Bomb squads and tactical police teams must see and listen inside a building, a bus or a stairwell before anyone goes in. They need a small radio-controlled tracked robot that climbs ordinary stairs. It shows its driver the way ahead and all four sides without turning on the spot, and lets a negotiator talk and listen. It has no arm, but its top carries small kit.

One person lifts it out of a vehicle locker. Batteries are changed outdoors, in gloves, without tools. The stop control must halt all motion while the pictures keep coming, and a lost radio link must halt driving. It meets rain, grit, kerbs and rough handling.

| Need | Target |
|---|---|
| Robots a year | 40 |
| Mass, ready to run | at most 25 kg |
| Length and width | at most 950 x 520 mm |
| Height, aerials off | at most 460 mm |
| Stairs | 178 mm rise, 279 mm going |
| Speed on the level | at least 2.5 km/h |
| Running time | 3 h on one charge |
| Load on top | 5 kg |
| Supply | 24 V nominal |
| Protection | IP54 |
| Blow of a step's edge on the running gear | 2,600 N |
| Knock on the driving camera or the stop control | 200 N |
| Snatch on one handle | 500 N |
| Parts and assembly | at most €18,000 a robot |
| Tooling for the whole product | at most €20,000 |

# The design

**Stairs set the forces**

The stairs slope at 32.5°. My mass sum is heading above 25 kg, so I size the drive for 33 kg with the load on: 33 × 9.81 × sin 32.5° = 174 N, or 87 N a track. The 2,600 N blow fits a kerb met at 0.85 m/s if track and wheel give at about 370 N/mm: 0.85 × √(25 × 370,000) = 2.6 kN.

**A fixed nose, not swinging arms**

Driven flippers would climb higher. On 250 mm arms hinged at the front axle, lifting the front takes 25 × 9.81 × 342/790 = 106 N at their tips, or 13 N m each. This calls for two more gearmotors like the track drives, 2.9 kg in all, plus their seals and controls. The mass limit can't bear that.

Instead, each track runs over a raised idler, 194 mm from the front axle along a line that rises at 35°. Its centre lies 200 mm above the floor, 22 above the riser, so the first stair's edge meets the track below that centre.

**Weight in the bow, drive at the stern**

The robot crests a step when its mass centre passes over the edge. I estimate that centre at 342 mm ahead of the rear axle and 40 above it. The highest step is the maximum of 89 + 342 sin θ − 40 sin²θ/cos θ − 89/cos θ, about 177 mm at 47°.

Motors beside the rear axle would need only short chains, but would move 2.9 kg some 450 mm aft. The mass centre would follow by 47 mm, and the crest would fall to about 143 mm. So both gearmotors lie across the bow, with the batteries right behind them. End to end they would need 328 mm in a hull 284 wide inside, so they lie one behind the other, and the chains have 138 and 154 links.

Each 24 V, 150 W motor turns at 3,600 rpm through 24:1 and a 14 to 21 tooth chain stage, 36:1 in all. The wheel turns at 100 rpm, which gives 3.1 km/h, and is rated at 11.2 N m, or 11.2/0.0815 = 137 N at the track. A 23-tooth wheel sprocket would put the chain on the floor; 21 teeth leave 2.3 mm. The motor brake holds 36 N m at the wheel, where the stair asks 7.

**Axles that take a kerb**

The 7075 shafts run in pairs of tapered rollers in a flanged housing. Taken at the bearings' middles, the blow puts 2.6 × 68.5/24 = 7.4 kN on the outer one, against a static rating of 27. The shaft there sees 2,600 × 44.5/785 = 147 MPa; 7075 yields near 500. At the sharp shoulder of the 18 mm wheel seat, 2,600 × 28.5/573 = 129 MPa stays below that even if the notch triples it. A lip seal on a hardened stainless sleeve keeps grit out.

**Track, wheels and rollers**

The track is natural rubber, 76 wide, on two woven polyester belts, with 40 inner lugs. Lugs in wheel windows carry the drive without relying on friction. The wheels are two acetal halves round a keyed 6061 hub.

Between the wheels a plain skid would be simpler, but would drag under the robot's full weight on a stair edge. I use nine roller pairs a side, 34 mm across on a 41 pitch. The gaps are 7 mm, which limits how far an edge can push the track up between them. The polyethylene rollers turn with hardened 6 mm pins in a 7075 beam. The blow on the front pair gives about 240 MPa in that beam, at a bush hole beside its bracket; the screw threads near it may see more. Half the blow on each roller bends the pin to 1,300 × 12.7/21.2 = 780 MPa; hardened 420 stainless yields above 1,300.

The idler's axle slides 20 mm in to fit the track and 16 out to tension it. A jack screw moves it, and a nut clamps it.

**A hull that opens**

Bearing bores, motor posts and brackets all need solid metal, so the sides are 8 mm 6061 plates, pocketed to 2 mm where little pulls. One bent 2.5 mm 5052 sheet makes bow, floor and stern, and is sealed to them. Foam gaskets close deck and hatch. Metal rings round the screws hold them at 2 mm of their free 3.

The hood covers the hatch and carries the payload. Behind it stands a louvred module with the sealed radio and video encoder.

At the crest's 47°, 5 kg of kit pulls aft with 36 N, and loose it would slide off onto anyone below. So two steel loops on the hood, one in front of the kit and one behind it with 89 mm between them, take a 25 mm strap with a cam buckle. The strap isn't in the model's parts list yet, and must be added. Pulled to 100 N, the strap presses the kit down with about 200 N. At a friction of 0.3 that holds 60 N sideways, and the kit weighs 49.

**Power and stopping**

Two 25.6 V, 5.5 Ah packs hold 282 Wh, a mean of 94 W over three hours. Each has its own fuse and diode. One alone can supply the peak of 2 × 18 + 3.9 = 39.9 A as far as its protection goes, which allows 50. Its own fuse and the main fuse are rated at 40, so how long they carry that peak in a warm hull has to be worked out. Since the diodes block braking current, a shunt regulator burns it.

The stop button opens the contactor, sets both brakes and cuts the camera motors' supply. Video is fed ahead of the contactor and stays on. The brakes also set after 0.4 s without a command.

**Seeing without a mast**

A mast would break the height limit or need folding, and would raise the mass centre. A dome camera on the module, with four fixed heads round it, tops out at 411 mm.

The driving camera pans 90° each way and tilts from −30 to 90°, with pin stops just beyond. Head and arms, taken as 0.5 kg all 46 mm off the pan axis, ask 0.5 × 9.81 × 0.046 = 0.23 N m even with the robot on its side; the servo is rated at 0.6. Tilt, taken as 0.3 kg and 10 mm out of balance, needs 0.03 N m of 0.5. The dome's two axes come in a bought unit rated at 0.1 N m. Its 95 g ball, 10 mm out of balance, needs 0.01.

**Making forty a year**

The tooling limit allows one real mould, and only the track can't do without it. Moulded wheels would need two more tools for 160 wheels a year, so the halves are turned and milled. Plates and sheets are laser cut, then plates milled and sheets bent. Shafts and housings are turned. Speaker pod, plinth and gear case are printed in PA12. Motors, bearings, chains, servos, cameras, packs and all electronics but the controller board are bought.

**Leads, assembly and service**

The driving camera's leads pass through the pan servo's hollow shaft. No lead passes through the hatch. Three deck sockets, each coded differently, join the hull to the module and the stop button.

Axles, motors and chains go onto the side plates, and the sides into the pan. The electrics, wired on a tray, drop in. Nose, wheels and rollers follow, then deck, packs, module and hood. The tracks are walked on last. Chains are reset with the deck off.

**Check against the brief**

Three changes, to the weight, the rear axle and the load's strap, aren't yet in the model that follows. All three hold up its release.

- Volume: met in the choice of processes; one mould serves 40 a year.
- Mass: missed. I estimate 27.8 kg without leads, 11% over, which also raises the kerb blow by about 5%. At least 2.8 kg plus the leads must come out before one person lifts it, starting with the sensor head and the hull's rear, which also helps the crest. What each piece can spare has to be worked out against the blows.
- Length and width: met, 853 mm with the idler fully out, and 460.
- Height: met, 411 mm with aerials off.
- Stairs: just missed by calculation, and to be tested. The crest is about 177 mm for a 178 riser. The 540 wheelbase also bridges two edges, 331 apart, for only part of each stair. The rear axle must move aft, where 97 mm of length is free: each 10 mm adds up to 10 × sin 47° = 7 mm to the crest, though even all 97 make a wheelbase of 637, short of the 2 × 331 = 662 that always bridges two edges. How far has to be worked out, since longer tracks and chains add mass.
- Speed: met by calculation, 3.1 km/h.
- Running time: to be tested on a real duty.
- Load on top: the drive has the force, 137 N for 87 on the slope and 33 × 9.81 × sin 47°/2 = 118 at the crest, with short peaks of 25/0.0815 = 307. Two loops and the strap, once added, hold the load by the sum above; hood, strap and climbing to be tested loaded.
- 24 V: met, 25.6 V packs.
- IP54: to be tested.
- Step-edge blow: shaft, bearings and pin hold by hand sums; the beam at its screw threads and the rest of the path are to be tested. I expect the front roller to rise about 5 mm.
- Knocks on camera and stop button, snatch on a handle: to be tested.
- Four-sided view: to be tested. There is one fixed camera a side, but the driving camera and the stub antenna stand in part of the front one's view. What they hide has to be drawn from the lens's angle, and the antenna moved or the sensor head raised if the way ahead is lost.
- Talk and listen: speaker and microphone are fitted; to be tested.
- Stop and lost link: provided in the circuit, to be tested.
- Battery change: needs no tools, but is slow: two plugs and fourteen hand screws. In gloves it is to be tested.
- Robot cost and tooling: not costed, so not shown; both have to be priced before release. The single mould, bent sheet, printed covers and bought drives serve both.

design.py (build123d, millimetres) builds the pieces and their assembly, and ends with product, the parts list, where each made piece names the folder of its shop programs. Its other words: bodies: what moves as one, the first standing still; joins: how the copies of a body hold; joints: a tree, each at 0 in the pose drawn; stops: copies that meet at the end of a range; couples: gears, screws, belts and cables; rolls: how it runs on the floor; cables: drawn only; order: each copy with the way it comes from, and how far; show: about six seconds of the product at work; along: threaded on before the wire is fixed; bends: pressed aside as the other moves; carries: the load of its use; yearly: how many are made in a year; spec: the ratings, loads, sizes and flows of such a product; drives: what moves each axis; tools: tool points with their payload; tolerances: datums, sizes and fits that matter, by piece. Part 1 of 5:

FILE: design.py
"""Tracked tactical robot with a fixed climbing nose. The nose points to -Y, the robot's left is +X, and the origin lies on the floor under the front axle."""

import math
from contextlib import contextmanager
from functools import cache

from build123d import *


# ---------------------------------------------------------------- sizes
# Running gear
WHEEL_D, WHEEL_W, WHEEL_WEB, WHEEL_RIM, WHEEL_HUB_D, WHEEL_BORE = 160, 54, 5, 9, 42, 18
WHEEL_HOLES, WHEEL_HOLE_D, WHEEL_HOLE_R = 6, 35, 52
KIDNEYS, KIDNEY_R, KIDNEY_ANGLE, KIDNEY_CORNER = 3, (14, 28), 74, 4.5
WINDOWS, WINDOW_L, WINDOW_W, RIM_SCREW_R, RIM_SCREW_SINK = 11, 21, 20, 75.5, 3.5
RIM_JOINT, TONGUE_W = 19, WINDOW_L - 0.2  # the rim is parted this far outboard of its middle, so that its screws end beside the lugs' lane
TRACK_X, TRACK_W, TRACK_T = 192, 76, 5
CORD, CORD_W, CORD_T = 1.5, 28, 1  # a woven belt on each side of the lugs, its middle so far under the inner face
CHEVRONS, TREAD_H, TREAD_BASE, TREAD_TOP = 27, 4, 7, 4
LUGS, LUG_H, LUG_BASE, LUG_TOP = 40, 7.5, (18, 19), (9, 14)  # low enough to pass 3.8 under the bosses of the roller beam
HUB_CORE_D, HUB_LOBE_R, HUB_LOBE_D, HUB_ROOT, HUB_SINK, HUB_PLAY = 24, 14, 8, 6, 20, 0.03  # a lobe lies in each spoke
WHEELBASE, AXLE_Z, REAR_TURN = 540, WHEEL_D / 2 + TRACK_T + TREAD_H, -45
WHEEL_IN, WHEEL_OUT = TRACK_X - WHEEL_W / 2, TRACK_X + WHEEL_W / 2
NOSE_REACH, NOSE_ANGLE, IDLER_D, IDLER_WASHER_D = 194, 35, 86, 32
TENSION, JACK_D, JACK_L, PILOT_D = (-20, 16), 4, 60, 14  # in to fit a track; out by 4 to tension a new one, and by 16 to take up 1.6% of its length
JACK_NUT = NOSE_REACH + TENSION[1] + PILOT_D / 2 + 5  # the end of the slot, where the jack screw's keeper nut lies
ARM_T, ARM_HALF, ARM_TIP, ARM_BOLT_R, ARM_BOLT_ANGLES = 10, 17, JACK_NUT + 8, 42, (35, 100, 165)
ROLLERS, ROLLER_Y, ROLLER_PITCH, ROLLER_D, ROLLER_W = 9, 112, 41, 34, 17
ROLLER_Z = TREAD_H + TRACK_T + ROLLER_D / 2 - 0.3  # a little below the wheels, so that they take the weight
BEAM_W, BEAM_BOTTOM, BEAM_TOP, BEAM_PAD, BEAM_RUN_ON, BEAM_BOSS_R = 18, 26, 39, 45, 15, 5.7  # between the rollers the lugs may rise 9.8
BRACKET_Y, BRACKET_L, BRACKET_LEGS, BRACKET_T, BRACKET_HOLE_Z = ROLLER_Y + ROLLERS // 2 * ROLLER_PITCH, 176, (50, 40), 6, 72  # an extruded angle over the middle roller
BRACKET_HOLES = (-72, -24, 24, 72)  # in both legs

# Hull
HULL_X, SIDE_T, PAN_T, PAN_BEND, BELLY, HULL_TOP, HULL_FRONT, HULL_REAR = 150, 8, 2.5, 3, 54, 149, -38, 610
HULL_IN, SEAM_X, FLOOR = HULL_X - SIDE_T, HULL_X - SIDE_T / 2, BELLY + PAN_T
SILL_W, SILL_H, SEAM_GAP = 4, 8, 0.4  # a sill widens the side plates' top edge for the gasket; the gap to the pan holds sealant
LIP_FRONT, LIP_REAR, BROW, CHIN, TAIL = 8, 584, 16, 16, 19
DECK_T, DECK_FRONT, DECK_REAR = 1.5, -20, 608
GASKET_T, GASKET_SQUEEZED, LIMITER_D, WIDE_LIMITER_D = 3, 2, 6, 8  # foam, with a ring round each screw that takes its pull; wide ones over blind nuts
DECK_Z = HULL_TOP + GASKET_SQUEEZED + DECK_T
DECK_SCREWS, HOOD_SCREW_Y = [27 + 68 * k for k in range(9)], 61
WING_SCREW_Y = DECK_SCREWS[2]  # behind the strap a wing screw holds both hood and deck
LIP_SCREWS = [(x, y) for y in (-8, 596) for x in (-90, 0, 90)]
BELLY_SCREWS, FRONT_SCREW_Z, REAR_SCREW_Z = [36 + 77 * k for k in range(8)], 112, (92, 128)
END_SLOT = 0.8  # the holes in bow and stern are this much longer than wide, for the scatter of the bends
HATCH, HATCH_RIM, HATCH_Z = (98, 40, 185), (16, 14), DECK_Z + GASKET_SQUEEZED  # half width, front and rear of the opening; the rim at its sides and ends
HATCH_T, HATCH_FLANGE, HATCH_CORNER, HATCH_FRAME_T, HATCH_FRAME_OVER = 2, 10, 5, 3, 2  # a frame under the deck backs the gasket's land
HATCH_SCREWS = [(i * (HATCH[0] + HATCH_RIM[0] / 2), (HATCH[1] + HATCH[2]) / 2 + j * (HATCH[2] - HATCH[1] + HATCH_RIM[1]) / 2) for i in (-1, 0, 1) for j in (-1, 0, 1) if i or j]
SIDE_POCKETS = [(96, 174, 73, 113), (102, 156, 95, 139), (140, 226, 92, 134), (121, 174, 63, 85), (246, 346, 92, 134), (370, 456, 92, 134), (430, 502, 100, 134),
                (378, 456, 73, 113), (378, 413, 63, 95), (576, 593, 78, 138)]  # the wall stays solid behind the beam bracket and the chain tensioner
POCKET_DEPTH, POCKET_CORNER = 6, 7
BRACE_Z, BRACE_D = 133, 10  # over the side handles' screws
HANDLE_L, HANDLE_W, HANDLE_H, HANDLE_PITCH, HANDLE_FOOT, SIDE_HANDLE_Y, SIDE_HANDLE_Z, FRONT_HANDLE_Z = 150, 22, 41, 120, 9, 296, 112, 121
STRAP_Y, STRAP_W, STRAP_T, STRAP_BOTTOM, STRAP_SCREW_Z, STRAP_SCREW_X, STRAP_SCREW_PITCH = 127, 36, 2, 108, 126, 116, 18

# Axle cartridges and drives: places along the axle are distances from the robot's middle plane
AXLE_BEARING, CUP_W, SHIELD_T = (20, 42, 15), 12, 0.3  # 32004 X tapered rollers, back to back, with a grease shield on the inner one
BEARING_OUT, SPACER_L = 140, 9
SPACER_FIT, END_PLAY = 0.7, (0.02, 0.05)  # the bearings' width tolerances (ISO 492) only ever widen the gap between the cones, so their spacer may have to be this much longer
BEARING_END, BEARING_IN = BEARING_OUT + AXLE_BEARING[2], BEARING_OUT - SPACER_L - AXLE_BEARING[2]
HOUSING_D, HOUSING_FLANGE_D, HOUSING_FLANGE_T, HOUSING_SCREW_R, HOUSING_IN, HOUSING_OUT = 50, 68, 5, 29.5, 114, 163
HOUSING_FLAT = 31  # two flats on the flange keep it off the floor
SHAFT_SEAL, COLLAR_D, COLLAR_END, FLINGER_D = (28, 44, 7), 25, WHEEL_IN - 1.5, 46  # DIN 3760
SPROCKET_OUT, DRIVE_HUB_L, WHEEL_KEY_L, SPROCKET_KEY_L = BEARING_IN - SHIELD_T - SPACER_L, 20, 40, 14
SPROCKET_KEY_X = SPROCKET_OUT - 9
CHAIN_05B = (8, 5, 2.8, 7)  # ISO 606: pitch, roller, tooth width, plate height
DRIVE_TEETH, MOTOR_TEETH, DRIVE_LINKS, GEARHEAD_RATIO = 21, 14, {1: 138, -1: 154}, 24
MOTOR_Y, MOTOR_Z, MOTOR_FACE, MOTOR_PLATE_T, MOTOR_L, MOTOR_PILOT, MOTOR_PCD = {1: 62, -1: -2}, 98, 84, 5, 164, 32, 40
MOTOR_RECESS, MOTOR_SHAFT_HOLE, MOTOR_SCREW_HOLE = (MOTOR_PILOT + 0.1, 2.2), 17, 5.3
MOTOR_POSTS = [(y, z) for y in (46, 80) for z in (-33, 33)]  # the robot's Y, and up from the motors
CHAIN_X = SPROCKET_OUT - CHAIN_05B[2] / 2
# A roller on a slider lifts each chain's lower run off the floor. From its lowest to its highest it takes up 11 of chain, more than a link
TENSIONER_Y, TENSIONER_RANGE, TENSIONER_D, TENSIONER_W, TENSIONER_HUB = 482, (72, 89), 28, 14, (12, 16)
SLIDER_W, SLIDER_T, SLIDER_BELOW, SLIDER_ABOVE, SLIDER_BOSS_D, SLIDER_SLOT_X = 45, 7, 14, 26, 18, 15.5
WEAR_STRIP, WEAR_STRIP_AT, WEAR_STRIP_HOLES = (30, 300, 2), (113, 280), [(8, -110), (8, 110)]  # under each chain, should it be left to run slack; its nuts stand beside the chain
WEAR_STUDS = [(k * (WEAR_STRIP_AT[0] + x), WEAR_STRIP_AT[1] + y) for k in (-1, 1) for x, y in WEAR_STRIP_HOLES]

# Hood, module and rear box
SKIN_T, HOOD_T, SKIN_BEND = 1.5, 2, 2
HOOD_X, HOOD_TOP, HOOD_FOOT, HOOD_FRONT, HOOD_BROW, HOOD_REAR = 130, 195, DECK_Z, 2, 14, 207
LASH_AT, LASH_PITCH, LASH_W, LASH_T, LASH_H, LASH_HALF = [(70, 27), (70, 128)], 46, 12, 2, 7, 14.5  # a loop in front of the payload and one behind it, for a 25 mm strap
MODULE_X, MODULE_TOP, MODULE_REAR, MODULE_T = 132, 258, 590, 1.2
MODULE_PATH = [(208, 196), (284, MODULE_TOP), (540, MODULE_TOP), (562, 220)]
LOUVRE_W, FRONT_LOUVRES, LOUVRE_PITCH, FRONT_LOUVRE = 7, 6, 15.5, ((274, 200), (297, 237))
REAR_LOUVRES = [((485, 174), (484, 233)), ((512, 172), (503, 233)), ((540, 170), (522, 231)), ((567, 168), (541, 226))]
ARCH_Y, ARCH_HALF, ARCH_Z, ARCH_BAND = 414, 34, (184, 242), 11
BOX_X, BOX_TOP, BOX_FRONT, BOX_LIP, BOX_SKIRT, BOX_SCREWS = MODULE_X - MODULE_T - 1, 218, 558, 14, 124, [(-100, 133), (100, 133)]
SOCKETS = {"head": (84, 44), "spare": (111, 44), "speaker": (-2, 68), "camera": (-48, 62)}  # across, and up the module's front slope
STUB_ANTENNA, WHIP, WHIP_L = (-28, 84), (-37, 522), 303
EARTH_SCREW = (215, 165)  # a knurled terminal on each side takes a discharge lead
SLOPE_TAB, SLOPE_TAB_H, SLOPE_TAB_SCREWS, SLOPE_LIP, BEND_RELIEF = (6, 72), 18, [(16, 11), (60, 11)], 14, 1.5  # up the front slope, and in from it

# Front camera
PAN_AT, PAN_BASE_D, PAN_BASE_T, PAN_GAP = (-28, 52), 68, 3, 1
ACTUATOR_D, ACTUATOR_H, ACTUATOR_PCD, ACTUATOR_BORE = 64, 22, 56, 10  # a hollow-shaft servo hangs under the hood, and carries the fork
OUTPUT_D, OUTPUT_SPIGOT, OUTPUT_PCD, OUTPUT_SINK = 32, (15, 4), 25, 12
FORK_Z, FORK_PLATE_T, FORK_IN, CHEEK_T, LEG_W, FORK_SCREW_Y = HOOD_TOP + PAN_BASE_T + PAN_GAP, 8, 28, 6, 36, (-10, 10)
TILT_Z, CHEEK_R, CHEEK_KNEE, CHEEK_GUSSET = 299, 16, 261, (16, 227)  # the right cheek's gusset: how far it stands out from the leg, and its foot
GEAR_MODULE, GEAR_TEETH, GEAR_W, GEAR_BACKLASH, GEAR_PLAY = 1, 24, 5, 0.12, 0.3  # three like spur gears lead from the tilt servo to the head
GEAR_PITCH, GEAR_CASE_T, GEAR_CASE_SCREW_Z = GEAR_MODULE * GEAR_TEETH, 7.5, 12
TILT_SERVO_Y = LEG_W / 2 - CHEEK_R
IDLE_GEAR_Y, TILT_Y = TILT_SERVO_Y - GEAR_PITCH, TILT_SERVO_Y - 2 * GEAR_PITCH
PAN_STOP, PAN_PIN_R, STOP_PIN_D, STOP_SLOT_W = 95, 21, 4, 4.4  # a pin under the fork runs in a slot of the base
TILT_STOPS, TILT_PIN_R, TILT_PIN_ANGLE, TILT_SLOT_DEPTH = (-33, 93), 14, -13, 3.5  # a pin of the barrel runs in a slot of the right cheek
BARREL_D, BARREL_L, BARREL_FLAT, BARREL_BACK, BARREL_CHAMFER, LENS_HOOD_D, LENS_HOOD_L = 58, 43, 27, 22, 7, 50, 7
SERVO_SCREWS, SERVO_DEPTH, SERVO_HOLE, SHAFT_FLAT = [(x, y) for x in (-9, 9) for y in (-20, -31)], 34, 3.2, 2.5
MODULE_BORE, MODULE_L, LEDGE, BEZEL_THREAD, GLASS_D, GLASS_T = 32, 30, 9, 36, 30, 2
SEAL_T, SEAL_SQUEEZED = 2, 1.6  # the rubber ring under each bezel
PEG_D, PEG_R, PEG_L, LENS_D, LENS_L = 3, 13.5, 2, 16, 10  # the peg on a camera module's back marks the top of its view
COLLAR_BORE, COLLAR_T, COLLAR_SQUEEZED = 11, 4, 3  # foam between lens and window
BEZEL_SPIGOT, CAMERA_DEPTH = LEDGE - SEAL_SQUEEZED, LEDGE + MODULE_L

# Speaker pod
POD_AT, POD_Z, POD_D, POD_MOUTH, POD_L, GRILLE_SCREW_R = (28, 166), 254, 66, -5, 37, 29
GRILLE_SHOULDER, GRILLE_CAP, GRILLE_WALL = (46, 11), (22, 27), 2.5  # diameter and height; height and radius
POD_FOOT, POD_WALL, POD_NECK = (42, 52, 25), 3, (28, -3, 22)
POD_SCREWS, POD_LEAD, SPLICE, SPLICE_Z = [(-14, -6), (14, 4)], (0, 13), (12, 10, 8), 24
POD_LAMP, POD_KNOB, POD_BUTTON, POD_EYE = (-11, 18), (-14, 17.5), (-17, 7), (15, 50, 19)  # the eye: radius, angle and height on the grille
POD_MAST, MAST_H, MAST_D = (34, 28), 40, (10, 8)
LEAD_GLAND = (-24, 188)

# Sensor head
HEAD_Y, PLINTH_X, PLINTH_Y, PLINTH_H, PLINTH_WALL = 395, 110, (297, 444), 26, 2.5
PLINTH_ROOF, PLINTH_FOOT, PLINTH_FOOT_T, PLINTH_TAIL, PLINTH_GROOVE = 3.5, 10, 4, 20, (-1, 7)  # the groove for its gasket is measured from the walls
PLINTH_SCREWS = [(k * x, y) for k in (-1, 1) for x, y in ((100, 307), (100, 434), (46, 368), (34, 434))]
BOWL_SCREW_R, BOWL_LEAD_R, PTZ_SCREW_R = 30, 29, 15
BOWL_Z, BOWL_H, BOWL_D, BOWL_BORE, BOWL_THREAD, BOWL_FLOOR = MODULE_TOP + PLINTH_H, 66, 114, 96, 106, 6
DOME_D, DOME_STRAIGHT, BALL_Z = 100, 11, BOWL_Z + 82
EYE_Z, EYE_SEAT, EYE_NECK_D, EYE_NECK_L, EYE_D, EYE_L, EYE_SCREW_R, BEZEL_L = 37, 53, 28, 38, 42, 91, 7.5, 6
JACK_Y, JACK_Z, PLINTH_GLAND_X = 343, 13, 45
SWITCHER, SWITCHER_AT, SWITCHER_HOLES = (60, 36, 15), (0, 334), [(-37, 0), (37, 0)]

# Electrics
PACK, PACK_X, PACK_Y, PACK_PLAY = (94, 86, 87), 48, 141, 0.6
PAD, PAD_T, PAD_SQUEEZED = (70, 30), 8, (HATCH_Z - FLOOR - PACK[2]) / 2  # each pack lies between two foam pads
PACK_FRONT, PACK_REAR = PACK_Y - PACK[1] / 2 - PACK_PLAY, PACK_Y + PACK[1] / 2 + PACK_PLAY
CONNECTOR, CONNECTOR_Z, CONNECTOR_SCREWS = (38, 9, 20), 77, [(-14, 0), (14, 0)]
STOP_TOP, STOP_WINDOW, STOP_WING, STOP_FOOT, STOP_STUDS = 119, 79, 40, (58, 20), [(k * 45, PACK_FRONT - 13) for k in (-1, 1)]
TRAY_X, TRAY_REAR, TRAY_T, TRAY_LIFT, TRAY_TOP = 98, 430, 1.2, 5, 125
TRAY_Z, TRAY_STUDS = FLOOR + TRAY_LIFT, [(k * 82, y) for k in (-1, 1) for y in (204, 415)]
DRIVER_AT, DRIVER_HOLES = (47, 268), [(x, y) for x in (-30, 30) for y in (-42, 42)]
PACK_FUSE_AT, PACK_DIODE_AT, CHARGE_DIODE_AT, CONTACTOR_AT = {1: (0, 203), -1: (-50, 228)}, (-50, 251), (-50, 274), (-50, 305)
FUSE_AT, CHARGE_FUSE_AT, SHUNT_AT, FOOT_HOLES = (-84, 366), (-62, 366), (83, 366), [(-31, 0), (31, 0)]  # these three lie lengthwise beside the board
BOARD_AT, BOARD, BOARD_T, BOARD_Z = (10, 377), (120, 100), 1.6, TRAY_Z + 12
BOARD_HOLES = [(x, y) for x in (-55, 0, 55) for y in (-45, 45)]
BOARD_PLUGS = {"supply": (38, 44), "coil": (16, 44), "right": (-18, 44), "left": (-39, 44), "servo": (-38, -44), "driver": (-17, -44), "stop": (16, -44), "radio": (36, -44)}
MAIN_SWITCH, CHARGE_SOCKET, STOP_BUTTON = (45, 108), (0, 108), (-70, 586)
RADIO_AT, ENCODER_AT, UNIT_HOLES, UNIT_H = (-70, 366), (70, 366), [(0, -62), (0, 62)], 26  # they hang under the module's roof, on spacers like the tray's that clear the plinth's screws
VENT, DECK_SOCKETS = (60, 450), {"Radio": (-40, 540), "Stop": (10, 540), "Servo": (60, 540)}  # the sockets stand in the module's open rear end

PITCH = {3: 0.5, 4: 0.7, 5: 0.8, 6: 1, 8: 1.25}
CLEAR = {3: 3.4, 4: 4.5, 5: 5.5, 6: 6.6, 8: 8.4}
CLINCH_HOLE, BLIND_NUT_HOLE, STUD_HOLE, STANDOFF_HOLE = 5.4, 5.4, 4, 4.2  # PEM S-M4, BS-M4, FH-M4 and BSO-M3
SIDES = {1: "left", -1: "right"}
X, Y, Z = Vector(1, 0, 0), Vector(0, 1, 0), Vector(0, 0, 1)
UP, DOWN = (Align.CENTER, Align.CENTER, Align.MIN), (Align.CENTER, Align.CENTER, Align.MAX)


# ---------------------------------------------------------------- sketch and feature helpers
def polar(r, angle, centre=(0, 0)):
    return centre[0] + r * math.cos(math.radians(angle)), centre[1] + r * math.sin(math.radians(angle))


def ring_of(r, count, first=0, centre=(0, 0)):
    return [polar(r, first + 360 * k / count, centre) for k in range(count)]


def shifted(points, by):
    return [(x + by[0], y + by[1]) for x, y in points]


def facing(at, way, x_dir=None):
    """A place whose z axis points the given way."""
    return Location(Plane(origin=at, x_dir=x_dir, z_dir=way))


def on(points, z, way=Z):
    return [facing((x, y, z), way, X) for x, y in points]


def outline(corners):
    """A face from corners (x, y) or (x, y, radius)."""
    if sum(a[0] * b[1] - b[0] * a[1] for a, b in zip(corners, corners[1:] + corners[:1])) < 0:
        corners = corners[::-1]
    points, turns = [Vector(*c[:2]) for c in corners], []
    for k, (p, c) in enumerate(zip(points, corners)):
        if len(c) < 3 or not c[2]:
            turns.append([p])
            continue
        u, v = (points[k - 1] - p).normalized(), (points[(k + 1) % len(points)] - p).normalized()
        half = math.acos(u.dot(v)) / 2
        turns.append([p + u * (c[2] / math.tan(half)), p + (u + v).normalized() * (c[2] / math.sin(half) - c[2]), p + v * (c[2] / math.tan(half))])
    edges = []
    for turn, after in zip(turns, turns[1:] + turns[:1]):
        edges += [Edge.make_three_point_arc(*turn)] if len(turn) == 3 else []
        edges += [Edge.make_line(turn[-1], after[0])] if (turn[-1] - after[0]).length > 1e-6 else []
    return Face(Wire(edges))


def panel(x0, x1, y0, y1, r=0):
    return outline([(x0, y0, r), (x1, y0, r), (x1, y1, r), (x0, y1, r)])


def chamfered(profile):
    """The corners (radius, z) of a turned profile given as (diameter, z) or (diameter, z, chamfer)."""
    points, corners = [Vector(c[0] / 2, c[1]) for c in profile], []
    for k, (p, c) in enumerate(zip(points, profile)):
        beside = (points[k - 1], points[(k + 1) % len(points)])
        corners += [p + (q - p).normalized() * c[2] for q in beside] if len(c) == 3 else [p]
    return [(p.X, p.Y) for p in corners]


def section(profile):
    return Plane.XZ * outline(chamfered(profile))


def tube(bore, d, z0, z1, edge=0):
    """The profile of a plain ring."""
    tail = (edge,) if edge else ()
    return [(bore, z0, *(tail if bore else ())), (d, z0, *tail), (d, z1, *tail), (bore, z1, *(tail if bore else ()))]


def inner_line(path, t):
    """The line that lies t to the left of a path, and the way each corner turns."""
    points = [Vector(*p) for p in path]
    lefts = [Z.cross((b - a).normalized()) for a, b in zip(points, points[1:])]
    pairs = list(zip(lefts[:1] + lefts, lefts + lefts[-1:]))
    return [p + (a + b) * (t / (1 + a.dot(b))) for p, (a, b) in zip(points, pairs)], [round(a.cross(b).Z, 6) for a, b in pairs]


def strip(path, t, r):
    """The section of bent sheet that lies to the left of a path, with inside radius r."""
    inner, turns = inner_line(path, t)
    one = [(*p, (r + t if turn > 0 else r) if turn else 0) for p, turn in zip(path, turns)]
    other = [(p.X, p.Y, (r if turn > 0 else r + t) if turn else 0) for p, turn in zip(inner, turns)]
    return outline(one + other[::-1])


def drill(places, d, depth):
    """Holes that go in against the z axis of each place."""
    with Locations(*places):
        Cylinder(d / 2, depth, align=DOWN, mode=Mode.SUBTRACT)


def tap(places, d, depth):
    """Blind tapped holes, drilled three pitches deeper."""
    drill(places, d - PITCH[d], depth + 3 * PITCH[d])
    drill(places, d, depth)


def tap_hole(d, depth, mouth, way):
    """The part of a turned profile that is a blind tapped hole in the end at z = mouth; way is -1 if it runs toward -z."""
    last, end = mouth + way * depth, mouth + way * (depth + 3 * PITCH[d])
    return [(d, mouth), (d, last), (d - PITCH[d], last), (d - PITCH[d], end), (0, end)]


def slot(a, b, width):
    a, b = Vector(*a), Vector(*b)
    length = (b - a).length + width
    return Pos((a + b) / 2) * Rot(0, 0, math.degrees(math.atan2((b - a).Y, (b - a).X))) * panel(-length / 2, length / 2, -width / 2, width / 2, width / 2)


class Loop:
    """An endless belt round wheels (x, y, radius), which are listed anticlockwise; one on its back has a negative radius. Lengths count from where it leaves the first wheel."""

    def __init__(self, wheels):
        self.wheels, self.pairs = wheels, list(zip(wheels, wheels[1:] + wheels[:1]))
        gaps = [math.dist(a[:2], b[:2]) for a, b in self.pairs]
        self.leave = [math.degrees(math.atan2(b[1] - a[1], b[0] - a[0]) - math.acos((a[2] - b[2]) / gap)) for (a, b), gap in zip(self.pairs, gaps)]
        self.runs = [math.sqrt(gap**2 - (a[2] - b[2]) ** 2) for (a, b), gap in zip(self.pairs, gaps)]
        self.wraps = [(after - before) % 360 - 360 * (b[2] < 0) for before, after, (a, b) in zip(self.leave, self.leave[1:] + self.leave[:1], self.pairs)]
        self.arcs = [math.radians(wrap) * b[2] for wrap, (a, b) in zip(self.wraps, self.pairs)]
        self.length = sum(self.runs) + sum(self.arcs)

    def at(self, s):
        """The point after a length s, and the angle of the outward normal there."""
        s %= self.length
        for (a, b), angle, run, arc in zip(self.pairs, self.leave, self.runs, self.arcs):
            if s <= run:
                return polar(s, angle + 90, polar(a[2], angle, a)), angle
            if s <= run + arc + 1e-9:
                angle += math.degrees((s - run) / b[2])
                return polar(b[2], angle, b), angle
            s -= run + arc

    def place(self, s):
        """x points outward and y along the belt."""
        point, angle = self.at(s)
        return Pos(*point) * Rot(0, 0, angle)

    def face(self, offset):
        edges = []
        for (a, b), angle, wrap in zip(self.pairs, self.leave, self.wraps):
            edges.append(Edge.make_line(polar(a[2] + offset, angle, a), polar(b[2] + offset, angle, b)))
            edges.append(Edge.make_three_point_arc(*[polar(b[2] + offset, angle + wrap * k / 2, b) for k in range(3)]))
        return Face(Wire(edges))

    def band(self, inner, outer):
        return Face(self.face(outer).outer_wire(), [self.face(inner).outer_wire()])


def pitch_radius(chain, teeth):
    """The chain is taken to bend evenly, which puts the pitch circle about 1% inside the catalogue's"""
    return chain[0] * teeth / (2 * math.pi)


def drive_loop(s):
    """A drive chain in the robot's Y and Z, with its tensioner lifted until it is taut."""
    sprockets = [(WHEELBASE, AXLE_Z, pitch_radius(CHAIN_05B, DRIVE_TEETH)), (MOTOR_Y[s], MOTOR_Z, pitch_radius(CHAIN_05B, MOTOR_TEETH))]
    low, high = TENSIONER_RANGE
    while high - low > 1e-7:
        z = (low + high) / 2
        loop = Loop([*sprockets, (TENSIONER_Y, z, -(TENSIONER_D + CHAIN_05B[3]) / 2)])
        low, high = (z, high) if loop.length < DRIVE_LINKS[s] * CHAIN_05B[0] else (low, z)
    return loop


# ---------------------------------------------------------------- places that follow from the sizes
NOSE = polar(NOSE_REACH, 180 - NOSE_ANGLE, (0, AXLE_Z))
NOSE_WAY = Vector(0, *polar(1, 180 - NOSE_ANGLE))
BELT = Loop([(0, AXLE_Z, WHEEL_D / 2 + CORD), (WHEELBASE, AXLE_Z, WHEEL_D / 2 + CORD), (*NOSE, IDLER_D / 2 + CORD)])
LUG_PITCH = BELT.length / LUGS
FIRST_LUG = WHEELBASE + math.radians(REAR_TURN + 90) * (WHEEL_D / 2 + CORD)
FRONT_TURN = BELT.at(FIRST_LUG % LUG_PITCH - LUG_PITCH)[1] + 4 * 360 / WINDOWS
FIRST_CHEVRON = sum(BELT.runs[:2]) + BELT.arcs[0] + 4
DRIVE_LOOPS = {s: drive_loop(s) for s in SIDES}
SLIDER_SCREWS = [(TENSIONER_Y + k * SLIDER_SLOT_X, TENSIONER_RANGE[1]) for k in (-1, 1)]
ROLLER_YS = [ROLLER_Y + ROLLER_PITCH * k for k in range(ROLLERS)]
ARM_BOLTS = [polar(ARM_BOLT_R, 180 - NOSE_ANGLE - a, (0, AXLE_Z)) for a in ARM_BOLT_ANGLES]
HOUSING_SCREWS, MOTOR_SCREWS = ring_of(HOUSING_SCREW_R, 4, 45), ring_of(MOTOR_PCD / 2, 4)
PAN_PATH = [(LIP_FRONT, HULL_TOP), (HULL_FRONT + BROW, HULL_TOP), (HULL_FRONT, HULL_TOP - BROW), (HULL_FRONT, BELLY + CHIN), (HULL_FRONT + CHIN, BELLY),
            (HULL_REAR - TAIL, BELLY), (HULL_REAR, BELLY + TAIL), (HULL_REAR, HULL_TOP), (LIP_REAR, HULL_TOP)]
FLOOR_SCREWS = {s: [facing((s * SEAM_X, y, BELLY), -Z) for y in BELLY_SCREWS] for s in SIDES}
END_SCREWS = {s: [facing((s * SEAM_X, HULL_FRONT, FRONT_SCREW_Z), -Y, Z), *[facing((s * SEAM_X, HULL_REAR, z), Y, Z) for z in REAR_SCREW_Z]] for s in SIDES}
BRACES = [(SIDE_HANDLE_Y + k * HANDLE_PITCH / 2, BRACE_Z) for k in (-1, 1)]
POST_PLACES = shifted(MOTOR_POSTS, (0, MOTOR_Z))
TRAY_UNITS = [("Motor driver", Pos(*DRIVER_AT), DRIVER_HOLES), *[("Pack fuse", Pos(*at), FOOT_HOLES) for at in PACK_FUSE_AT.values()],
              *[(piece, Pos(*at), FOOT_HOLES) for piece, at in (("Pack diode", PACK_DIODE_AT), ("Charge diode", CHARGE_DIODE_AT), ("Contactor", CONTACTOR_AT))],
              *[(piece, Pos(*at) * Rot(0, 0, 90), FOOT_HOLES) for piece, at in (("Main fuse", FUSE_AT), ("Charge fuse", CHARGE_FUSE_AT), ("Shunt regulator", SHUNT_AT))]]
UNIT_STUDS = [tuple((at * Pos(*p)).position)[:2] for piece, at, holes in TRAY_UNITS for p in holes]
ROOF_STUDS = [*shifted(UNIT_HOLES, RADIO_AT), *shifted(UNIT_HOLES, ENCODER_AT)]
HOOD_SCREWS, WING_SCREWS = ([(s * SEAM_X, y) for s in SIDES] for y in (HOOD_SCREW_Y, WING_SCREW_Y))
FRONT_DECK_SCREWS = [(s * SEAM_X, y) for s in SIDES for y in DECK_SCREWS if y < WING_SCREW_Y]
MODULE_SCREWS = [(s * SEAM_X, y) for s in SIDES for y in DECK_SCREWS if y > HOOD_REAR]
SEAM_SCREWS = HOOD_SCREWS + WING_SCREWS + FRONT_DECK_SCREWS + MODULE_SCREWS
BOWL_SCREWS = ring_of(BOWL_SCREW_R, 4, 45, (0, HEAD_Y))
SLOPE = (Vector(0, *MODULE_PATH[1]) - Vector(0, *MODULE_PATH[0])).normalized()


def on_slope(x, up, out=0):
    return facing(Vector(x, *MODULE_PATH[0]) + SLOPE * up + X.cross(SLOPE) * out, X.cross(SLOPE), X)


# ---------------------------------------------------------------- running gear
CORD_PLACES = [Pos(0, 0, k * (TRACK_W - CORD_W) / 2) for k in (-1, 1)]


def track_shape():
    """Endless track: chevron bars outside, drive lugs inside."""
    skin, bars = TRACK_T - CORD, []
    for k in range(CHEVRONS):
        apex, half = FIRST_CHEVRON + k * BELT.length / CHEVRONS, TRACK_W / 2 - 1
        steps = 1 if abs(BELT.at(apex + TREAD_BASE)[1] - BELT.at(apex - half - TREAD_BASE)[1]) < 1e-6 else 4
        bar = [(skin - 1.5, -TREAD_BASE / 2), (skin + TREAD_H, -TREAD_TOP / 2), (skin + TREAD_H, TREAD_TOP / 2), (skin - 1.5, TREAD_BASE / 2)]
        across = [half * j / steps for j in range(-steps, steps + 1)]
        bars.append(Solid.make_loft([BELT.place(apex - abs(z)) * Pos(0, 0, z) * outline(bar).outer_wire() for z in across], ruled=True))
    base, top = [Plane.YZ.offset(x) * panel(-l / 2, l / 2, -w / 2, w / 2) for x, (l, w) in ((-1, LUG_BASE), (-CORD - LUG_H, LUG_TOP))]
    lug = Solid.make_loft([base.outer_wire(), top.outer_wire()], ruled=True)
    with BuildPart() as track:
        extrude(BELT.band(-CORD, skin), TRACK_W / 2, both=True)
        add(bars)
        add([BELT.place(FIRST_LUG + k * LUG_PITCH) * lug for k in range(LUGS)])
    return track.part


@cache
def make_track_cord():
    with BuildPart() as cord:
        extrude(BELT.band(-CORD_T / 2, CORD_T / 2), CORD_W / 2, both=True)
    return cord.part


@cache
def make_track():
    """The rubber, cured round the two woven belts that take the pull. They lie on its inner ply, and show at its edges."""
    shape, cord = track_shape(), make_track_cord()
    with BuildPart() as track:
        add(shape)
        add([place * cord for place in CORD_PLACES], mode=Mode.SUBTRACT)
    return track.part


RIM_BORE, WHEEL_START = WHEEL_D - 2 * WHEEL_RIM, {True: 0, False: -RIM_JOINT}  # where the outer and the inner half's blank begin
RIM_SCREWS, RIM_SCREW_HEAD, RIM_TAP = ring_of(RIM_SCREW_R, WINDOWS, 180 / WINDOWS), 6, (3, 9)
KEYWAY_W, KEYWAY_TO = 6, 11.8  # DIN 6885, 18 mm shaft


def wheel_profile(outer):
    return [(WHEEL_BORE, WHEEL_START[outer], 0.5), (WHEEL_D, WHEEL_START[outer], 0.5), (WHEEL_D, WHEEL_W / 2, 1), (WHEEL_BORE, WHEEL_W / 2, 0.5)]


def kidney():
    with BuildSketch() as shape:
        with BuildLine():
            ends = [CenterArc((0, 0), r, -KIDNEY_ANGLE / 2, KIDNEY_ANGLE) for r in KIDNEY_R]
            for k in (0, 1):
                Line(ends[0] @ k, ends[1] @ k)
        make_face()
        fillet(shape.vertices(), KIDNEY_CORNER)
    return Rot(0, 0, 180 / KIDNEYS) * shape.face()


def hub_outline(play=0):
    with BuildSketch() as shape:
        Circle(HUB_CORE_D / 2 + play)
        with PolarLocations(HUB_LOBE_R, KIDNEYS):
            Circle(HUB_LOBE_D / 2 + play)
        fillet([v for v in shape.vertices() if Vector(v).length < HUB_LOBE_R], HUB_ROOT - play)
    return shape.face()


@cache
def make_wheel_hub():
    """Takes the key's push in metal, and spreads it over three lobes. It runs through the inner half into the outer."""
    seat, half = hub_outline(), WHEEL_W / 2
    with BuildPart() as hub:
        extrude(Pos(0, 0, -half) * seat, half + HUB_SINK, dir=Z)
        drill(on([(0, 0)], HUB_SINK), WHEEL_BORE, half + HUB_SINK)
        extrude(panel(0, KEYWAY_TO, -KEYWAY_W / 2, KEYWAY_W / 2), half, both=True, mode=Mode.SUBTRACT)
    return hub.part


def hub_depth(outer):
    return HUB_SINK + 0.1 if outer else WHEEL_W / 2


def wheel_half(outer):
    """The hubs meet at z = 0. The inner half has the rim, whose windows take the track's lugs; tongues of the outer half close them, and pass the torque across."""
    opening, seat, half, start = kidney(), hub_outline(HUB_PLAY), WHEEL_W / 2, WHEEL_START[outer]
    with BuildSketch() as between_tongues:
        Circle(WHEEL_D / 2 + 1)
        Circle(RIM_BORE / 2 - 1, mode=Mode.SUBTRACT)
        with PolarLocations(RIM_SCREW_R, WINDOWS):
            Rectangle(2 * WHEEL_RIM, TONGUE_W, mode=Mode.SUBTRACT)
    with BuildPart() as wheel:
        revolve(section(wheel_profile(outer)), Axis.Z)
        revolve(section(tube(WHEEL_HUB_D, RIM_BORE, start, half - WHEEL_WEB)), Axis.Z, mode=Mode.SUBTRACT)
        drill(on(ring_of(WHEEL_HOLE_R, WHEEL_HOLES), half), WHEEL_HOLE_D, half)
        extrude([Rot(0, 0, 360 * k / KIDNEYS) * opening for k in range(KIDNEYS)], half, dir=Z, mode=Mode.SUBTRACT)
        extrude(seat, hub_depth(outer), dir=Z, mode=Mode.SUBTRACT)
        if outer:
            revolve(section(tube(RIM_BORE - 2, WHEEL_D + 2, 0, WINDOW_W / 2)), Axis.Z, mode=Mode.SUBTRACT)
            extrude(between_tongues.sketch, RIM_JOINT, dir=Z, mode=Mode.SUBTRACT)
            drill(on(RIM_SCREWS, half), CLEAR[3], half - RIM_JOINT)
            drill(on(RIM_SCREWS, half), RIM_SCREW_HEAD, RIM_SCREW_SINK)
        else:
            drill(on([(0, 0)], 0), WHEEL_HUB_D, RIM_JOINT)
            with Locations((0, 0, start)), PolarLocations(RIM_SCREW_R, WINDOWS):
                Box(2 * WHEEL_RIM, WINDOW_L, RIM_JOINT + WINDOW_W / 2, align=UP, mode=Mode.SUBTRACT)
            tap(on(RIM_SCREWS, start, -Z), *RIM_TAP)
    return wheel.part


@cache
def make_outer_wheel_half():
    return wheel_half(True)


@cache
def make_inner_wheel_half():
    return wheel_half(False)


SHAFT_TAP, BRACE_TAP, AXLE_TAP = (6, 15), (5, 11), (8, 16)  # thread and depth
SHAFT_END = WHEEL_OUT + 0.1  # the end washer is clamped on metal, and doesn't squeeze the plastic hub


def shaft_profile(driven):
    """Wheel seat, collar for the seal's sleeve, two k6 seats for the bearings' cones, and on the driven shaft the sprocket's seat."""
    end, out = SPROCKET_OUT - DRIVE_HUB_L + 1 if driven else BEARING_IN + 1, SHAFT_END
    inner = [(19.97, end, 0.8), (19.97, BEARING_IN - 1), (20.01, BEARING_IN)] if driven else [(20.01, end, 0.8)]
    return [*tap_hole(*SHAFT_TAP, end, 1)[::-1], *inner, (20.01, BEARING_END), (COLLAR_D, BEARING_END, 0.5), (COLLAR_D, COLLAR_END, 0.5),
            (WHEEL_BORE - 0.03, COLLAR_END), (WHEEL_BORE - 0.03, out, 0.8), *tap_hole(*SHAFT_TAP, out, -1)]


def shaft_keys(driven):
    """Middle, length and floor of each DIN 6885 keyseat."""
    return [(TRACK_X, WHEEL_KEY_L, WHEEL_BORE / 2 - 3.5)] + [(SPROCKET_KEY_X, SPROCKET_KEY_L, 6.5)] * driven


def key_face(length):
    return Plane.YZ * slot((0, (KEYWAY_W - length) / 2), (0, (length - KEYWAY_W) / 2), KEYWAY_W)


def shaft(driven):
    with BuildPart() as part:
        revolve(section(shaft_profile(driven)), Axis.Z)
        for z, length, floor in shaft_keys(driven):
            extrude(Pos(floor, 0, z) * key_face(length), KEYWAY_W, dir=X, mode=Mode.SUBTRACT)
    return part.part


@cache
def make_drive_shaft():
    return shaft(True)


@cache
def make_front_shaft():
    return shaft(False)


HOUSING_BORE, CUP_SHOULDER, SEAL_SEAT = AXLE_BEARING[1] - 0.02, 36.5, HOUSING_OUT - SHAFT_SEAL[2]  # N7 seats of the cups, on either side of one shoulder
HOUSING_GROOVE, HOUSING_LEAD_IN = (47.7, HULL_IN + 3, HULL_IN + 5), 0.8  # O-ring 47 x 1.5 in the side plate's bore
HOUSING = [(HOUSING_BORE, HOUSING_IN, 0.8), (HOUSING_D - 0.05, HOUSING_IN, 0.5), (HOUSING_D - 0.05, HULL_IN - HOUSING_FLANGE_T), (HOUSING_FLANGE_D, HULL_IN - HOUSING_FLANGE_T, 0.5),
           (HOUSING_FLANGE_D, HULL_IN, 0.5), (HOUSING_D - 0.05, HULL_IN), (HOUSING_D - 0.05, HOUSING_OUT, 1),
           (SHAFT_SEAL[1], HOUSING_OUT, 0.5), (SHAFT_SEAL[1], SEAL_SEAT), (HOUSING_BORE, SEAL_SEAT, 0.4), (HOUSING_BORE, BEARING_OUT),
           (CUP_SHOULDER, BEARING_OUT), (CUP_SHOULDER, BEARING_OUT - SPACER_L), (HOUSING_BORE, BEARING_OUT - SPACER_L)]


@cache
def make_bearing_housing():
    with BuildPart() as housing:
        revolve(section(HOUSING), Axis.Z)
        revolve(section(tube(HOUSING_GROOVE[0], HOUSING_D + 1, *HOUSING_GROOVE[1:])), Axis.Z, mode=Mode.SUBTRACT)
        extrude(panel(-HOUSING_FLANGE_D, HOUSING_FLANGE_D, -HOUSING_FLAT, HOUSING_FLAT), HOUSING_OUT, mode=Mode.INTERSECT)
        drill(on(HOUSING_SCREWS, HULL_IN), CLEAR[4], HOUSING_FLANGE_T)
    return housing.part


def turned(profile):
    with BuildPart() as part:
        revolve(section(profile), Axis.Z)
    return part.part


SLEEVE_START, SLEEVE_RELIEF = BEARING_END + 0.5, (SHAFT_SEAL[0] - 0.5, WHEEL_IN - 2, WHEEL_IN - 1)


def sleeve_profile(stock=0):
    d, bore = SHAFT_SEAL[0] + stock, COLLAR_D + 0.06
    return [(bore, SLEEVE_START, 0.3), (d, SLEEVE_START, 0.7 + stock / 2), (d, WHEEL_IN - 1), (FLINGER_D, WHEEL_IN - 1), (FLINGER_D, WHEEL_IN), (WHEEL_BORE + 0.5, WHEEL_IN), (WHEEL_BORE + 0.5, COLLAR_END), (bore, COLLAR_END)]


@cache
def make_seal_sleeve():
    """A hardened, ground track for the lip seal. Its disc flings grit off, and is the wheel's shoulder."""
    with BuildPart() as sleeve:
        revolve(section(sleeve_profile()), Axis.Z)
        revolve(section(tube(SLEEVE_RELIEF[0], SHAFT_SEAL[0] + 1, *SLEEVE_RELIEF[1:])), Axis.Z, mode=Mode.SUBTRACT)
    return sleeve.part


SHAFT_SPACER = tube(20.1, 25, 0, SPACER_L, 0.3)  # the one between the cones is faced to their measured gap plus the end play, and stays with its housing
END_WASHER_T = 3
END_WASHER = tube(CLEAR[6], 24, 0, END_WASHER_T, 0.5)
MOTOR_POST = tube(CLEAR[5], 10, 0, HULL_IN - MOTOR_FACE - MOTOR_PLATE_T, 0.3)
BRACE = [*tap_hole(*BRACE_TAP, -HULL_IN, 1)[::-1], (BRACE_D, -HULL_IN, 0.5), (BRACE_D, HULL_IN, 0.5), *tap_hole(*BRACE_TAP, HULL_IN, -1)]
PIN_D, ROLLER_BORE, ROLLER_IN, ROLLER_FLOOR = 6, 5.9, BEAM_W / 2 + 1.2, ROLLER_W - 2.2
ROLLER = [(ROLLER_BORE, 0, 0.4), (ROLLER_D, 0, 1), (ROLLER_D, ROLLER_W, 1), (13, ROLLER_W), (13, ROLLER_FLOOR), (ROLLER_BORE, ROLLER_FLOOR)]
PIN_GROOVES = [(5.7, k * (ROLLER_IN + ROLLER_FLOOR), k * (ROLLER_IN + ROLLER_FLOOR + 0.8)) for k in (1, -1)]  # DIN 471, 6 mm shaft
IDLER_BEARING = (17, 35, 10)  # 6003
IDLER_SEAT, IDLER_BORE, IDLER_COLLAR_D = WHEEL_W / 2 - 2 - IDLER_BEARING[2], IDLER_BEARING[1] - 0.02, 22  # N7 seats, since the outer rings turn
IDLER_LAND, IDLER_LAND_BORE = IDLER_SEAT, 31  # as long as the spacer: with the outer rings pressed home, the end screw clamps the inner rings in line with them
IDLER_LENGTH_TOL = 0.02  # plus or minus, on the lengths of land and spacer
IDLER_GROOVE = (46, -WINDOW_W / 2, WINDOW_W / 2)  # deeper than the lugs need: it saves weight in the nose, and lets mud out
IDLER = [(IDLER_BORE, -WHEEL_W / 2, 0.8), (IDLER_D, -WHEEL_W / 2, 1), (IDLER_D, WHEEL_W / 2, 1), (IDLER_BORE, WHEEL_W / 2, 0.8),
         (IDLER_BORE, IDLER_LAND), (IDLER_LAND_BORE, IDLER_LAND), (IDLER_LAND_BORE, -IDLER_LAND), (IDLER_BORE, -IDLER_LAND)]
IDLER_SPACER = tube(IDLER_BEARING[0] + 0.1, IDLER_COLLAR_D, -IDLER_SEAT, IDLER_SEAT, 0.3)
IDLER_WASHER = [(CLEAR[8], 0, 0.3), (IDLER_COLLAR_D, 0, 0.3), (IDLER_COLLAR_D, 3), (IDLER_WASHER_D, 3, 0.5), (IDLER_WASHER_D, 6, 0.5), (CLEAR[8], 6, 0.3)]
STUB_END, STUB_ROOT, AXLE_SHOULDER, AXLE_END = HULL_X - 17, HULL_X + 0.5, TRACK_X - IDLER_SEAT - IDLER_BEARING[2], TRACK_X + IDLER_SEAT + IDLER_BEARING[2] - 0.5
STUB_THREAD, STUB_RELIEF, JACK_MOUTH = 8, (6.3, STUB_ROOT - 2.5, STUB_ROOT), facing((PILOT_D / 2, 0, HULL_X + ARM_T / 2), X)

IDLER_AXLE = [(0, STUB_END), (STUB_THREAD, STUB_END, 0.9), (STUB_THREAD, STUB_ROOT), (PILOT_D, STUB_ROOT, 0.5), (PILOT_D, HULL_X + ARM_T), (32, HULL_X + ARM_T, 0.5), (32, HULL_X + ARM_T + 5, 0.5),
              (IDLER_COLLAR_D, HULL_X + ARM_T + 5), (IDLER_COLLAR_D, AXLE_SHOULDER), (IDLER_BEARING[0] - 0.01, AXLE_SHOULDER), (IDLER_BEARING[0] - 0.01, AXLE_END, 0.6), *tap_hole(*AXLE_TAP, AXLE_END, -1)]


@cache
def make_shaft_spacer():
    return turned(SHAFT_SPACER)


@cache
def make_end_washer():
    """Inside the hull it bridges the shaft's end, and passes the end screw's whole force to the sprocket and the bearings' cones."""
    return turned(END_WASHER)


@cache
def make_motor_post():
    return turned(MOTOR_POST)


@cache
def make_cross_brace():
    return turned(BRACE)


@cache
def make_roller():
    return turned(ROLLER)


def pin_profile(stock=0):
    return tube(0, PIN_D + stock, -ROLLER_IN - ROLLER_W, ROLLER_IN + ROLLER_W, 0.4 + stock / 2)


@cache
def make_roller_pin():
    """Hardened and ground: it is the journal, and may meet a step's edge alone."""
    with BuildPart() as pin:
        revolve(section(pin_profile()), Axis.Z)
        revolve([section(tube(d, PIN_D + 1, z0, z1)) for d, z0, z1 in PIN_GROOVES], Axis.Z, mode=Mode.SUBTRACT)
    return pin.part


@cache
def make_idler_spacer():
    return turned(IDLER_SPACER)


@cache
def make_idler_washer():
    return turned(IDLER_WASHER)


@cache
def make_idler():
    with BuildPart() as idler:
        revolve(section(IDLER), Axis.Z)
        revolve(section(tube(IDLER_GROOVE[0], IDLER_D + 2, *IDLER_GROOVE[1:])), Axis.Z, mode=Mode.SUBTRACT)  # lane for the lugs
    return idler.part


@cache
def make_idler_axle():
    """The pilot slides in the arm's slot, and is the jack screw's nut."""
    with BuildPart() as axle:
        revolve(section(IDLER_AXLE), Axis.Z)
        revolve(section(tube(STUB_RELIEF[0], 9, *STUB_RELIEF[1:])), Axis.Z, mode=Mode.SUBTRACT)
        drill([JACK_MOUTH], JACK_D, PILOT_D)
    return axle.part


ARM = [(ARM_TIP, ARM_HALF, 8), (ARM_TIP, -ARM_HALF, 8), (NOSE_REACH - 14, -ARM_HALF, 40), (32, -57, 20), (-16, -54, 20), (-52, -24, 20), (-53, 10, 12), (-14, 36, 20), (22, 33, 20), (38, ARM_HALF, 12)]
ARM_BORE, ARM_HOLES, ARM_JACK_HOLE = HOUSING_D + 0.1, [polar(ARM_BOLT_R, -a) for a in ARM_BOLT_ANGLES], facing((ARM_TIP, 0, ARM_T / 2), X)


def arm_slot():
    r = PILOT_D / 2 + 0.1
    back = NOSE_REACH + TENSION[0] - r
    return outline([(back, -r, r), (JACK_NUT, -r, 2.6), (JACK_NUT, r, 2.6), (back, r, r)])


@cache
def make_nose_arm():
    """x runs from the front axle to the idler. The root sits on the bearing housing."""
    with BuildPart() as arm:
        extrude(outline(ARM), ARM_T)
        drill(on([(0, 0)], ARM_T), ARM_BORE, ARM_T)
        drill(on(ARM_HOLES, ARM_T), CLEAR[6], ARM_T)
        extrude(arm_slot(), ARM_T, mode=Mode.SUBTRACT)
        drill([ARM_JACK_HOLE], CLEAR[JACK_D], ARM_TIP - NOSE_REACH)
    return arm.part


BUSH_BORE, BUSH_PRESS, BUSH_FLANGE_D = 6.12, 0.06, 12  # free sizes: pressing in closes the bore to 6.05, and acetal hardly swells
BUSH_D, BUSH_SEATS, BEAM_TAP, BEAM_TAPS = 8, [(y, ROLLER_Z) for y in ROLLER_YS], (5, 11.5), [facing((BRACKET_Y + y, BEAM_PAD, 0), Y) for y in BRACKET_HOLES]


def beam_outline():
    """It deepens toward the bracket. The underside comes down only in a boss round each pin, where the rollers hold the lugs off; the ends are those bosses."""
    r, p0, p1 = BEAM_BOSS_R, BRACKET_Y - BRACKET_L / 2, BRACKET_Y + BRACKET_L / 2
    tip, y0, y1 = ROLLER_Z - r * math.sqrt(2), ROLLER_YS[0] - r, ROLLER_YS[-1] + r
    bosses = [corner for y in ROLLER_YS for corner in ((y - (BEAM_BOTTOM - tip), BEAM_BOTTOM, 8), (y, tip, r), (y + (BEAM_BOTTOM - tip), BEAM_BOTTOM, 8))]
    return outline([(y0, tip - r, r), *bosses[2:-2], (y1, tip - r, r), (y1, BEAM_TOP, 6), (p1 + BEAM_RUN_ON, BEAM_PAD, 40), (p0 - BEAM_RUN_ON, BEAM_PAD, 40), (y0, BEAM_TOP, 6)])


@cache
def make_roller_beam():
    with BuildPart() as beam:
        extrude(beam_outline(), BEAM_W / 2, both=True)
        drill(on(BUSH_SEATS, BEAM_W / 2), BUSH_D, BEAM_W)
        tap(BEAM_TAPS, *BEAM_TAP)
    return beam.part


BRACKET_SCREWS = {6: [facing((HULL_X + BRACKET_T, y, BRACKET_HOLE_Z), X) for y in BRACKET_HOLES], 5: on([(TRACK_X, y) for y in BRACKET_HOLES], BEAM_PAD + BRACKET_T)}  # by thread


@cache
def make_beam_bracket():
    (out, up), t = BRACKET_LEGS, BRACKET_T
    with BuildPart() as bracket:
        extrude(Plane.XZ * outline(shifted([(0, 0), (out, 0), (out, t), (t, t), (t, up), (0, up)], (HULL_X, BEAM_PAD))), BRACKET_L / 2, both=True)
        for d, places in BRACKET_SCREWS.items():
            drill(places, CLEAR[d], t)
    return bracket.part


# ---------------------------------------------------------------- hull
HOUSING_SEATS, EDGE_TAP = [(0, AXLE_Z), (WHEELBASE, AXLE_Z)], (4, 9.5)


def side_outline():
    """It stands on the pan's floor, and keeps a gap for the sealant everywhere else."""
    lip, rear_lip, under = LIP_FRONT + SEAM_GAP, LIP_REAR - SEAM_GAP, HULL_TOP - PAN_T - SEAM_GAP
    inner = inner_line(PAN_PATH, PAN_T + SEAM_GAP)[0][1:-1]
    corners = [(p.X + math.copysign(SEAM_GAP, -p.X), FLOOR) if p.Y < FLOOR + 1 else (p.X, p.Y) for p in inner]
    return outline([(lip, HULL_TOP), (lip, under), *[(*p, PAN_BEND + 0.5) for p in corners], (rear_lip, under), (rear_lip, HULL_TOP)])


def side_pockets():
    return [panel(*pocket, POCKET_CORNER) for pocket in SIDE_POCKETS]


# By thread: housings; motor posts; nose arm, handle, beam bracket and chain tensioner
SIDE_TAPS = {4: [p for seat in HOUSING_SEATS for p in shifted(HOUSING_SCREWS, seat)],
             5: POST_PLACES,
             6: ARM_BOLTS + [(SIDE_HANDLE_Y + k * HANDLE_PITCH / 2, SIDE_HANDLE_Z) for k in (-1, 1)] + [(BRACKET_Y + y, BRACKET_HOLE_Z) for y in BRACKET_HOLES] + SLIDER_SCREWS}
STRAP_NUT = (STRAP_Y, STRAP_SCREW_Z)


def edge_taps(mid):
    return [*[facing((y, HULL_TOP, mid), Y) for y in (HOOD_SCREW_Y, *DECK_SCREWS)], *[facing((y, FLOOR, mid), -Y) for y in BELLY_SCREWS],
            facing((HULL_FRONT + PAN_T + SEAM_GAP, FRONT_SCREW_Z, mid), -X), *[facing((HULL_REAR - PAN_T - SEAM_GAP, z, mid), X) for z in REAR_SCREW_Z]]


def side_plate(s):
    """x is the robot's Y and y its Z; z runs outward from the inner face."""
    with BuildPart() as plate:
        extrude(Pos(0, 0, -SILL_W) * side_outline(), SILL_W + SIDE_T)
        extrude(panel(HULL_FRONT, HULL_REAR, BELLY, HULL_TOP - SILL_H), -SILL_W, mode=Mode.SUBTRACT)
        extrude(side_pockets(), POCKET_DEPTH, mode=Mode.SUBTRACT)
        drill(on(HOUSING_SEATS, SIDE_T), HOUSING_D, SIDE_T)
        with Locations(*HOUSING_SEATS):
            Cone(HOUSING_D / 2 + HOUSING_LEAD_IN, HOUSING_D / 2, HOUSING_LEAD_IN, align=UP, mode=Mode.SUBTRACT)
        for d, points in SIDE_TAPS.items():
            drill(on(points, SIDE_T), d, SIDE_T)
        drill(on(BRACES, SIDE_T), CLEAR[5], SIDE_T)
        drill(on([STRAP_NUT], SIDE_T), BLIND_NUT_HOLE, SIDE_T)
        tap(edge_taps(SIDE_T / 2), *EDGE_TAP)
        if s < 0:
            mirror(about=Plane.XY, mode=Mode.REPLACE)
    return plate.part


@cache
def make_left_side_plate():
    return side_plate(1)


@cache
def make_right_side_plate():
    return side_plate(-1)


def on_rear(points):
    return [facing((x, HULL_REAR, z), Y, X) for x, z in points]


@cache
def make_belly_pan():
    """Bow, floor and stern in one sheet, screwed to the side plates on sealant."""
    with BuildPart() as pan:
        extrude(Plane.YZ * strip(PAN_PATH, PAN_T, PAN_BEND), HULL_X, both=True)
        drill(FLOOR_SCREWS[1] + FLOOR_SCREWS[-1], CLEAR[4], PAN_T)
        for mouth in END_SCREWS[1] + END_SCREWS[-1]:
            extrude(mouth * slot((-END_SLOT / 2, 0), (END_SLOT / 2, 0), CLEAR[4]), -PAN_T, mode=Mode.SUBTRACT)
        drill(on(LIP_SCREWS, HULL_TOP) + on_rear(BOX_SCREWS), BLIND_NUT_HOLE, PAN_T)
        drill([facing((k * HANDLE_PITCH / 2, HULL_FRONT, FRONT_HANDLE_Z), -Y) for k in (-1, 1)], CLEAR[6], PAN_T)
        drill(on(STOP_STUDS + TRAY_STUDS + WEAR_STUDS, FLOOR), STUD_HOLE, PAN_T)
        drill(on_rear([MAIN_SWITCH]), 22.3, PAN_T)
        drill(on_rear([CHARGE_SOCKET]), 18.3, PAN_T)
    return pan.part


@cache
def make_deck():
    with BuildPart() as deck:
        extrude(panel(-HULL_X, HULL_X, DECK_FRONT, DECK_REAR, 3), DECK_T)
        extrude(panel(-HATCH[0], *HATCH, HATCH_CORNER), DECK_T, mode=Mode.SUBTRACT)  # the packs come out here
        drill(on(SEAM_SCREWS + LIP_SCREWS + HATCH_SCREWS, DECK_T), CLEAR[4], DECK_T)
        drill(on([VENT, *DECK_SOCKETS.values()], DECK_T), 12.3, DECK_T)
    return deck.part


HATCH_COVER = (HATCH[0] + HATCH_RIM[0], HATCH[1] - HATCH_RIM[1], HATCH[2] + HATCH_RIM[1])


@cache
def make_hatch_frame():
    """Bonded under the deck, it carries the hatch's nuts and keeps the deck's edge up against the gasket."""
    (half, front, rear), over = HATCH_COVER, HATCH_FRAME_OVER
    with BuildPart() as frame:
        extrude(panel(-half - over, half + over, front - over, rear + over, 6), HATCH_FRAME_T)
        extrude(panel(-HATCH[0], *HATCH, HATCH_CORNER), HATCH_FRAME_T, mode=Mode.SUBTRACT)
        drill(on(HATCH_SCREWS, HATCH_FRAME_T), BLIND_NUT_HOLE, HATCH_FRAME_T)
    return frame.part


@cache
def make_hatch_cover():
    """Seals the hull under the hood and holds the packs down. Its flanges spread the pull of eight thumb screws, at its corners and midway between."""
    (half, front, rear), out = HATCH_COVER, HATCH_T + SKIN_BEND
    with BuildPart() as cover:
        extrude(Plane.YZ * strip([(front - out, HATCH_FLANGE), (front - out, 0), (rear + out, 0), (rear + out, HATCH_FLANGE)], HATCH_T, SKIN_BEND), half - 1, both=True)
        extrude(Plane.XZ.offset(-(front + rear) / 2) * strip([(-half - out, HATCH_FLANGE), (-half - out, 0), (half + out, 0), (half + out, HATCH_FLANGE)], HATCH_T, SKIN_BEND), (rear - front) / 2 - 1, both=True)
        drill(on(HATCH_SCREWS, HATCH_T), CLEAR[4], HATCH_T)
    return cover.part


def gasket(edge, opening, corner, screws, limiter, at_edge=()):
    """Self-adhesive foam. The holes hold the limiters; those at the edge are open to it, and leave a land of 5."""
    with BuildPart() as part:
        extrude(panel(-edge[0], *edge, 3), GASKET_T)
        extrude(panel(-opening[0], *opening, corner), GASKET_T, mode=Mode.SUBTRACT)
        drill(on(screws, GASKET_T), limiter, GASKET_T)
        for x, y in at_edge:
            extrude(slot((x, y), (math.copysign(edge[0], x), y), LIMITER_D), GASKET_T, dir=Z, mode=Mode.SUBTRACT)
    return part.part


@cache
def make_deck_gasket():
    return gasket((HULL_X, DECK_FRONT, DECK_REAR), (HULL_IN - SILL_W, LIP_FRONT - 4, LIP_REAR + 2), 8, LIP_SCREWS, WIDE_LIMITER_D, SEAM_SCREWS)


@cache
def make_hatch_gasket():
    return gasket(HATCH_COVER, HATCH, HATCH_CORNER, HATCH_SCREWS, LIMITER_D)


MOTOR_SEATS = [(y, 0) for y in MOTOR_Y.values()]
MOTOR_HOLES = [p for seat in MOTOR_SEATS for p in shifted(MOTOR_SCREWS, seat)]
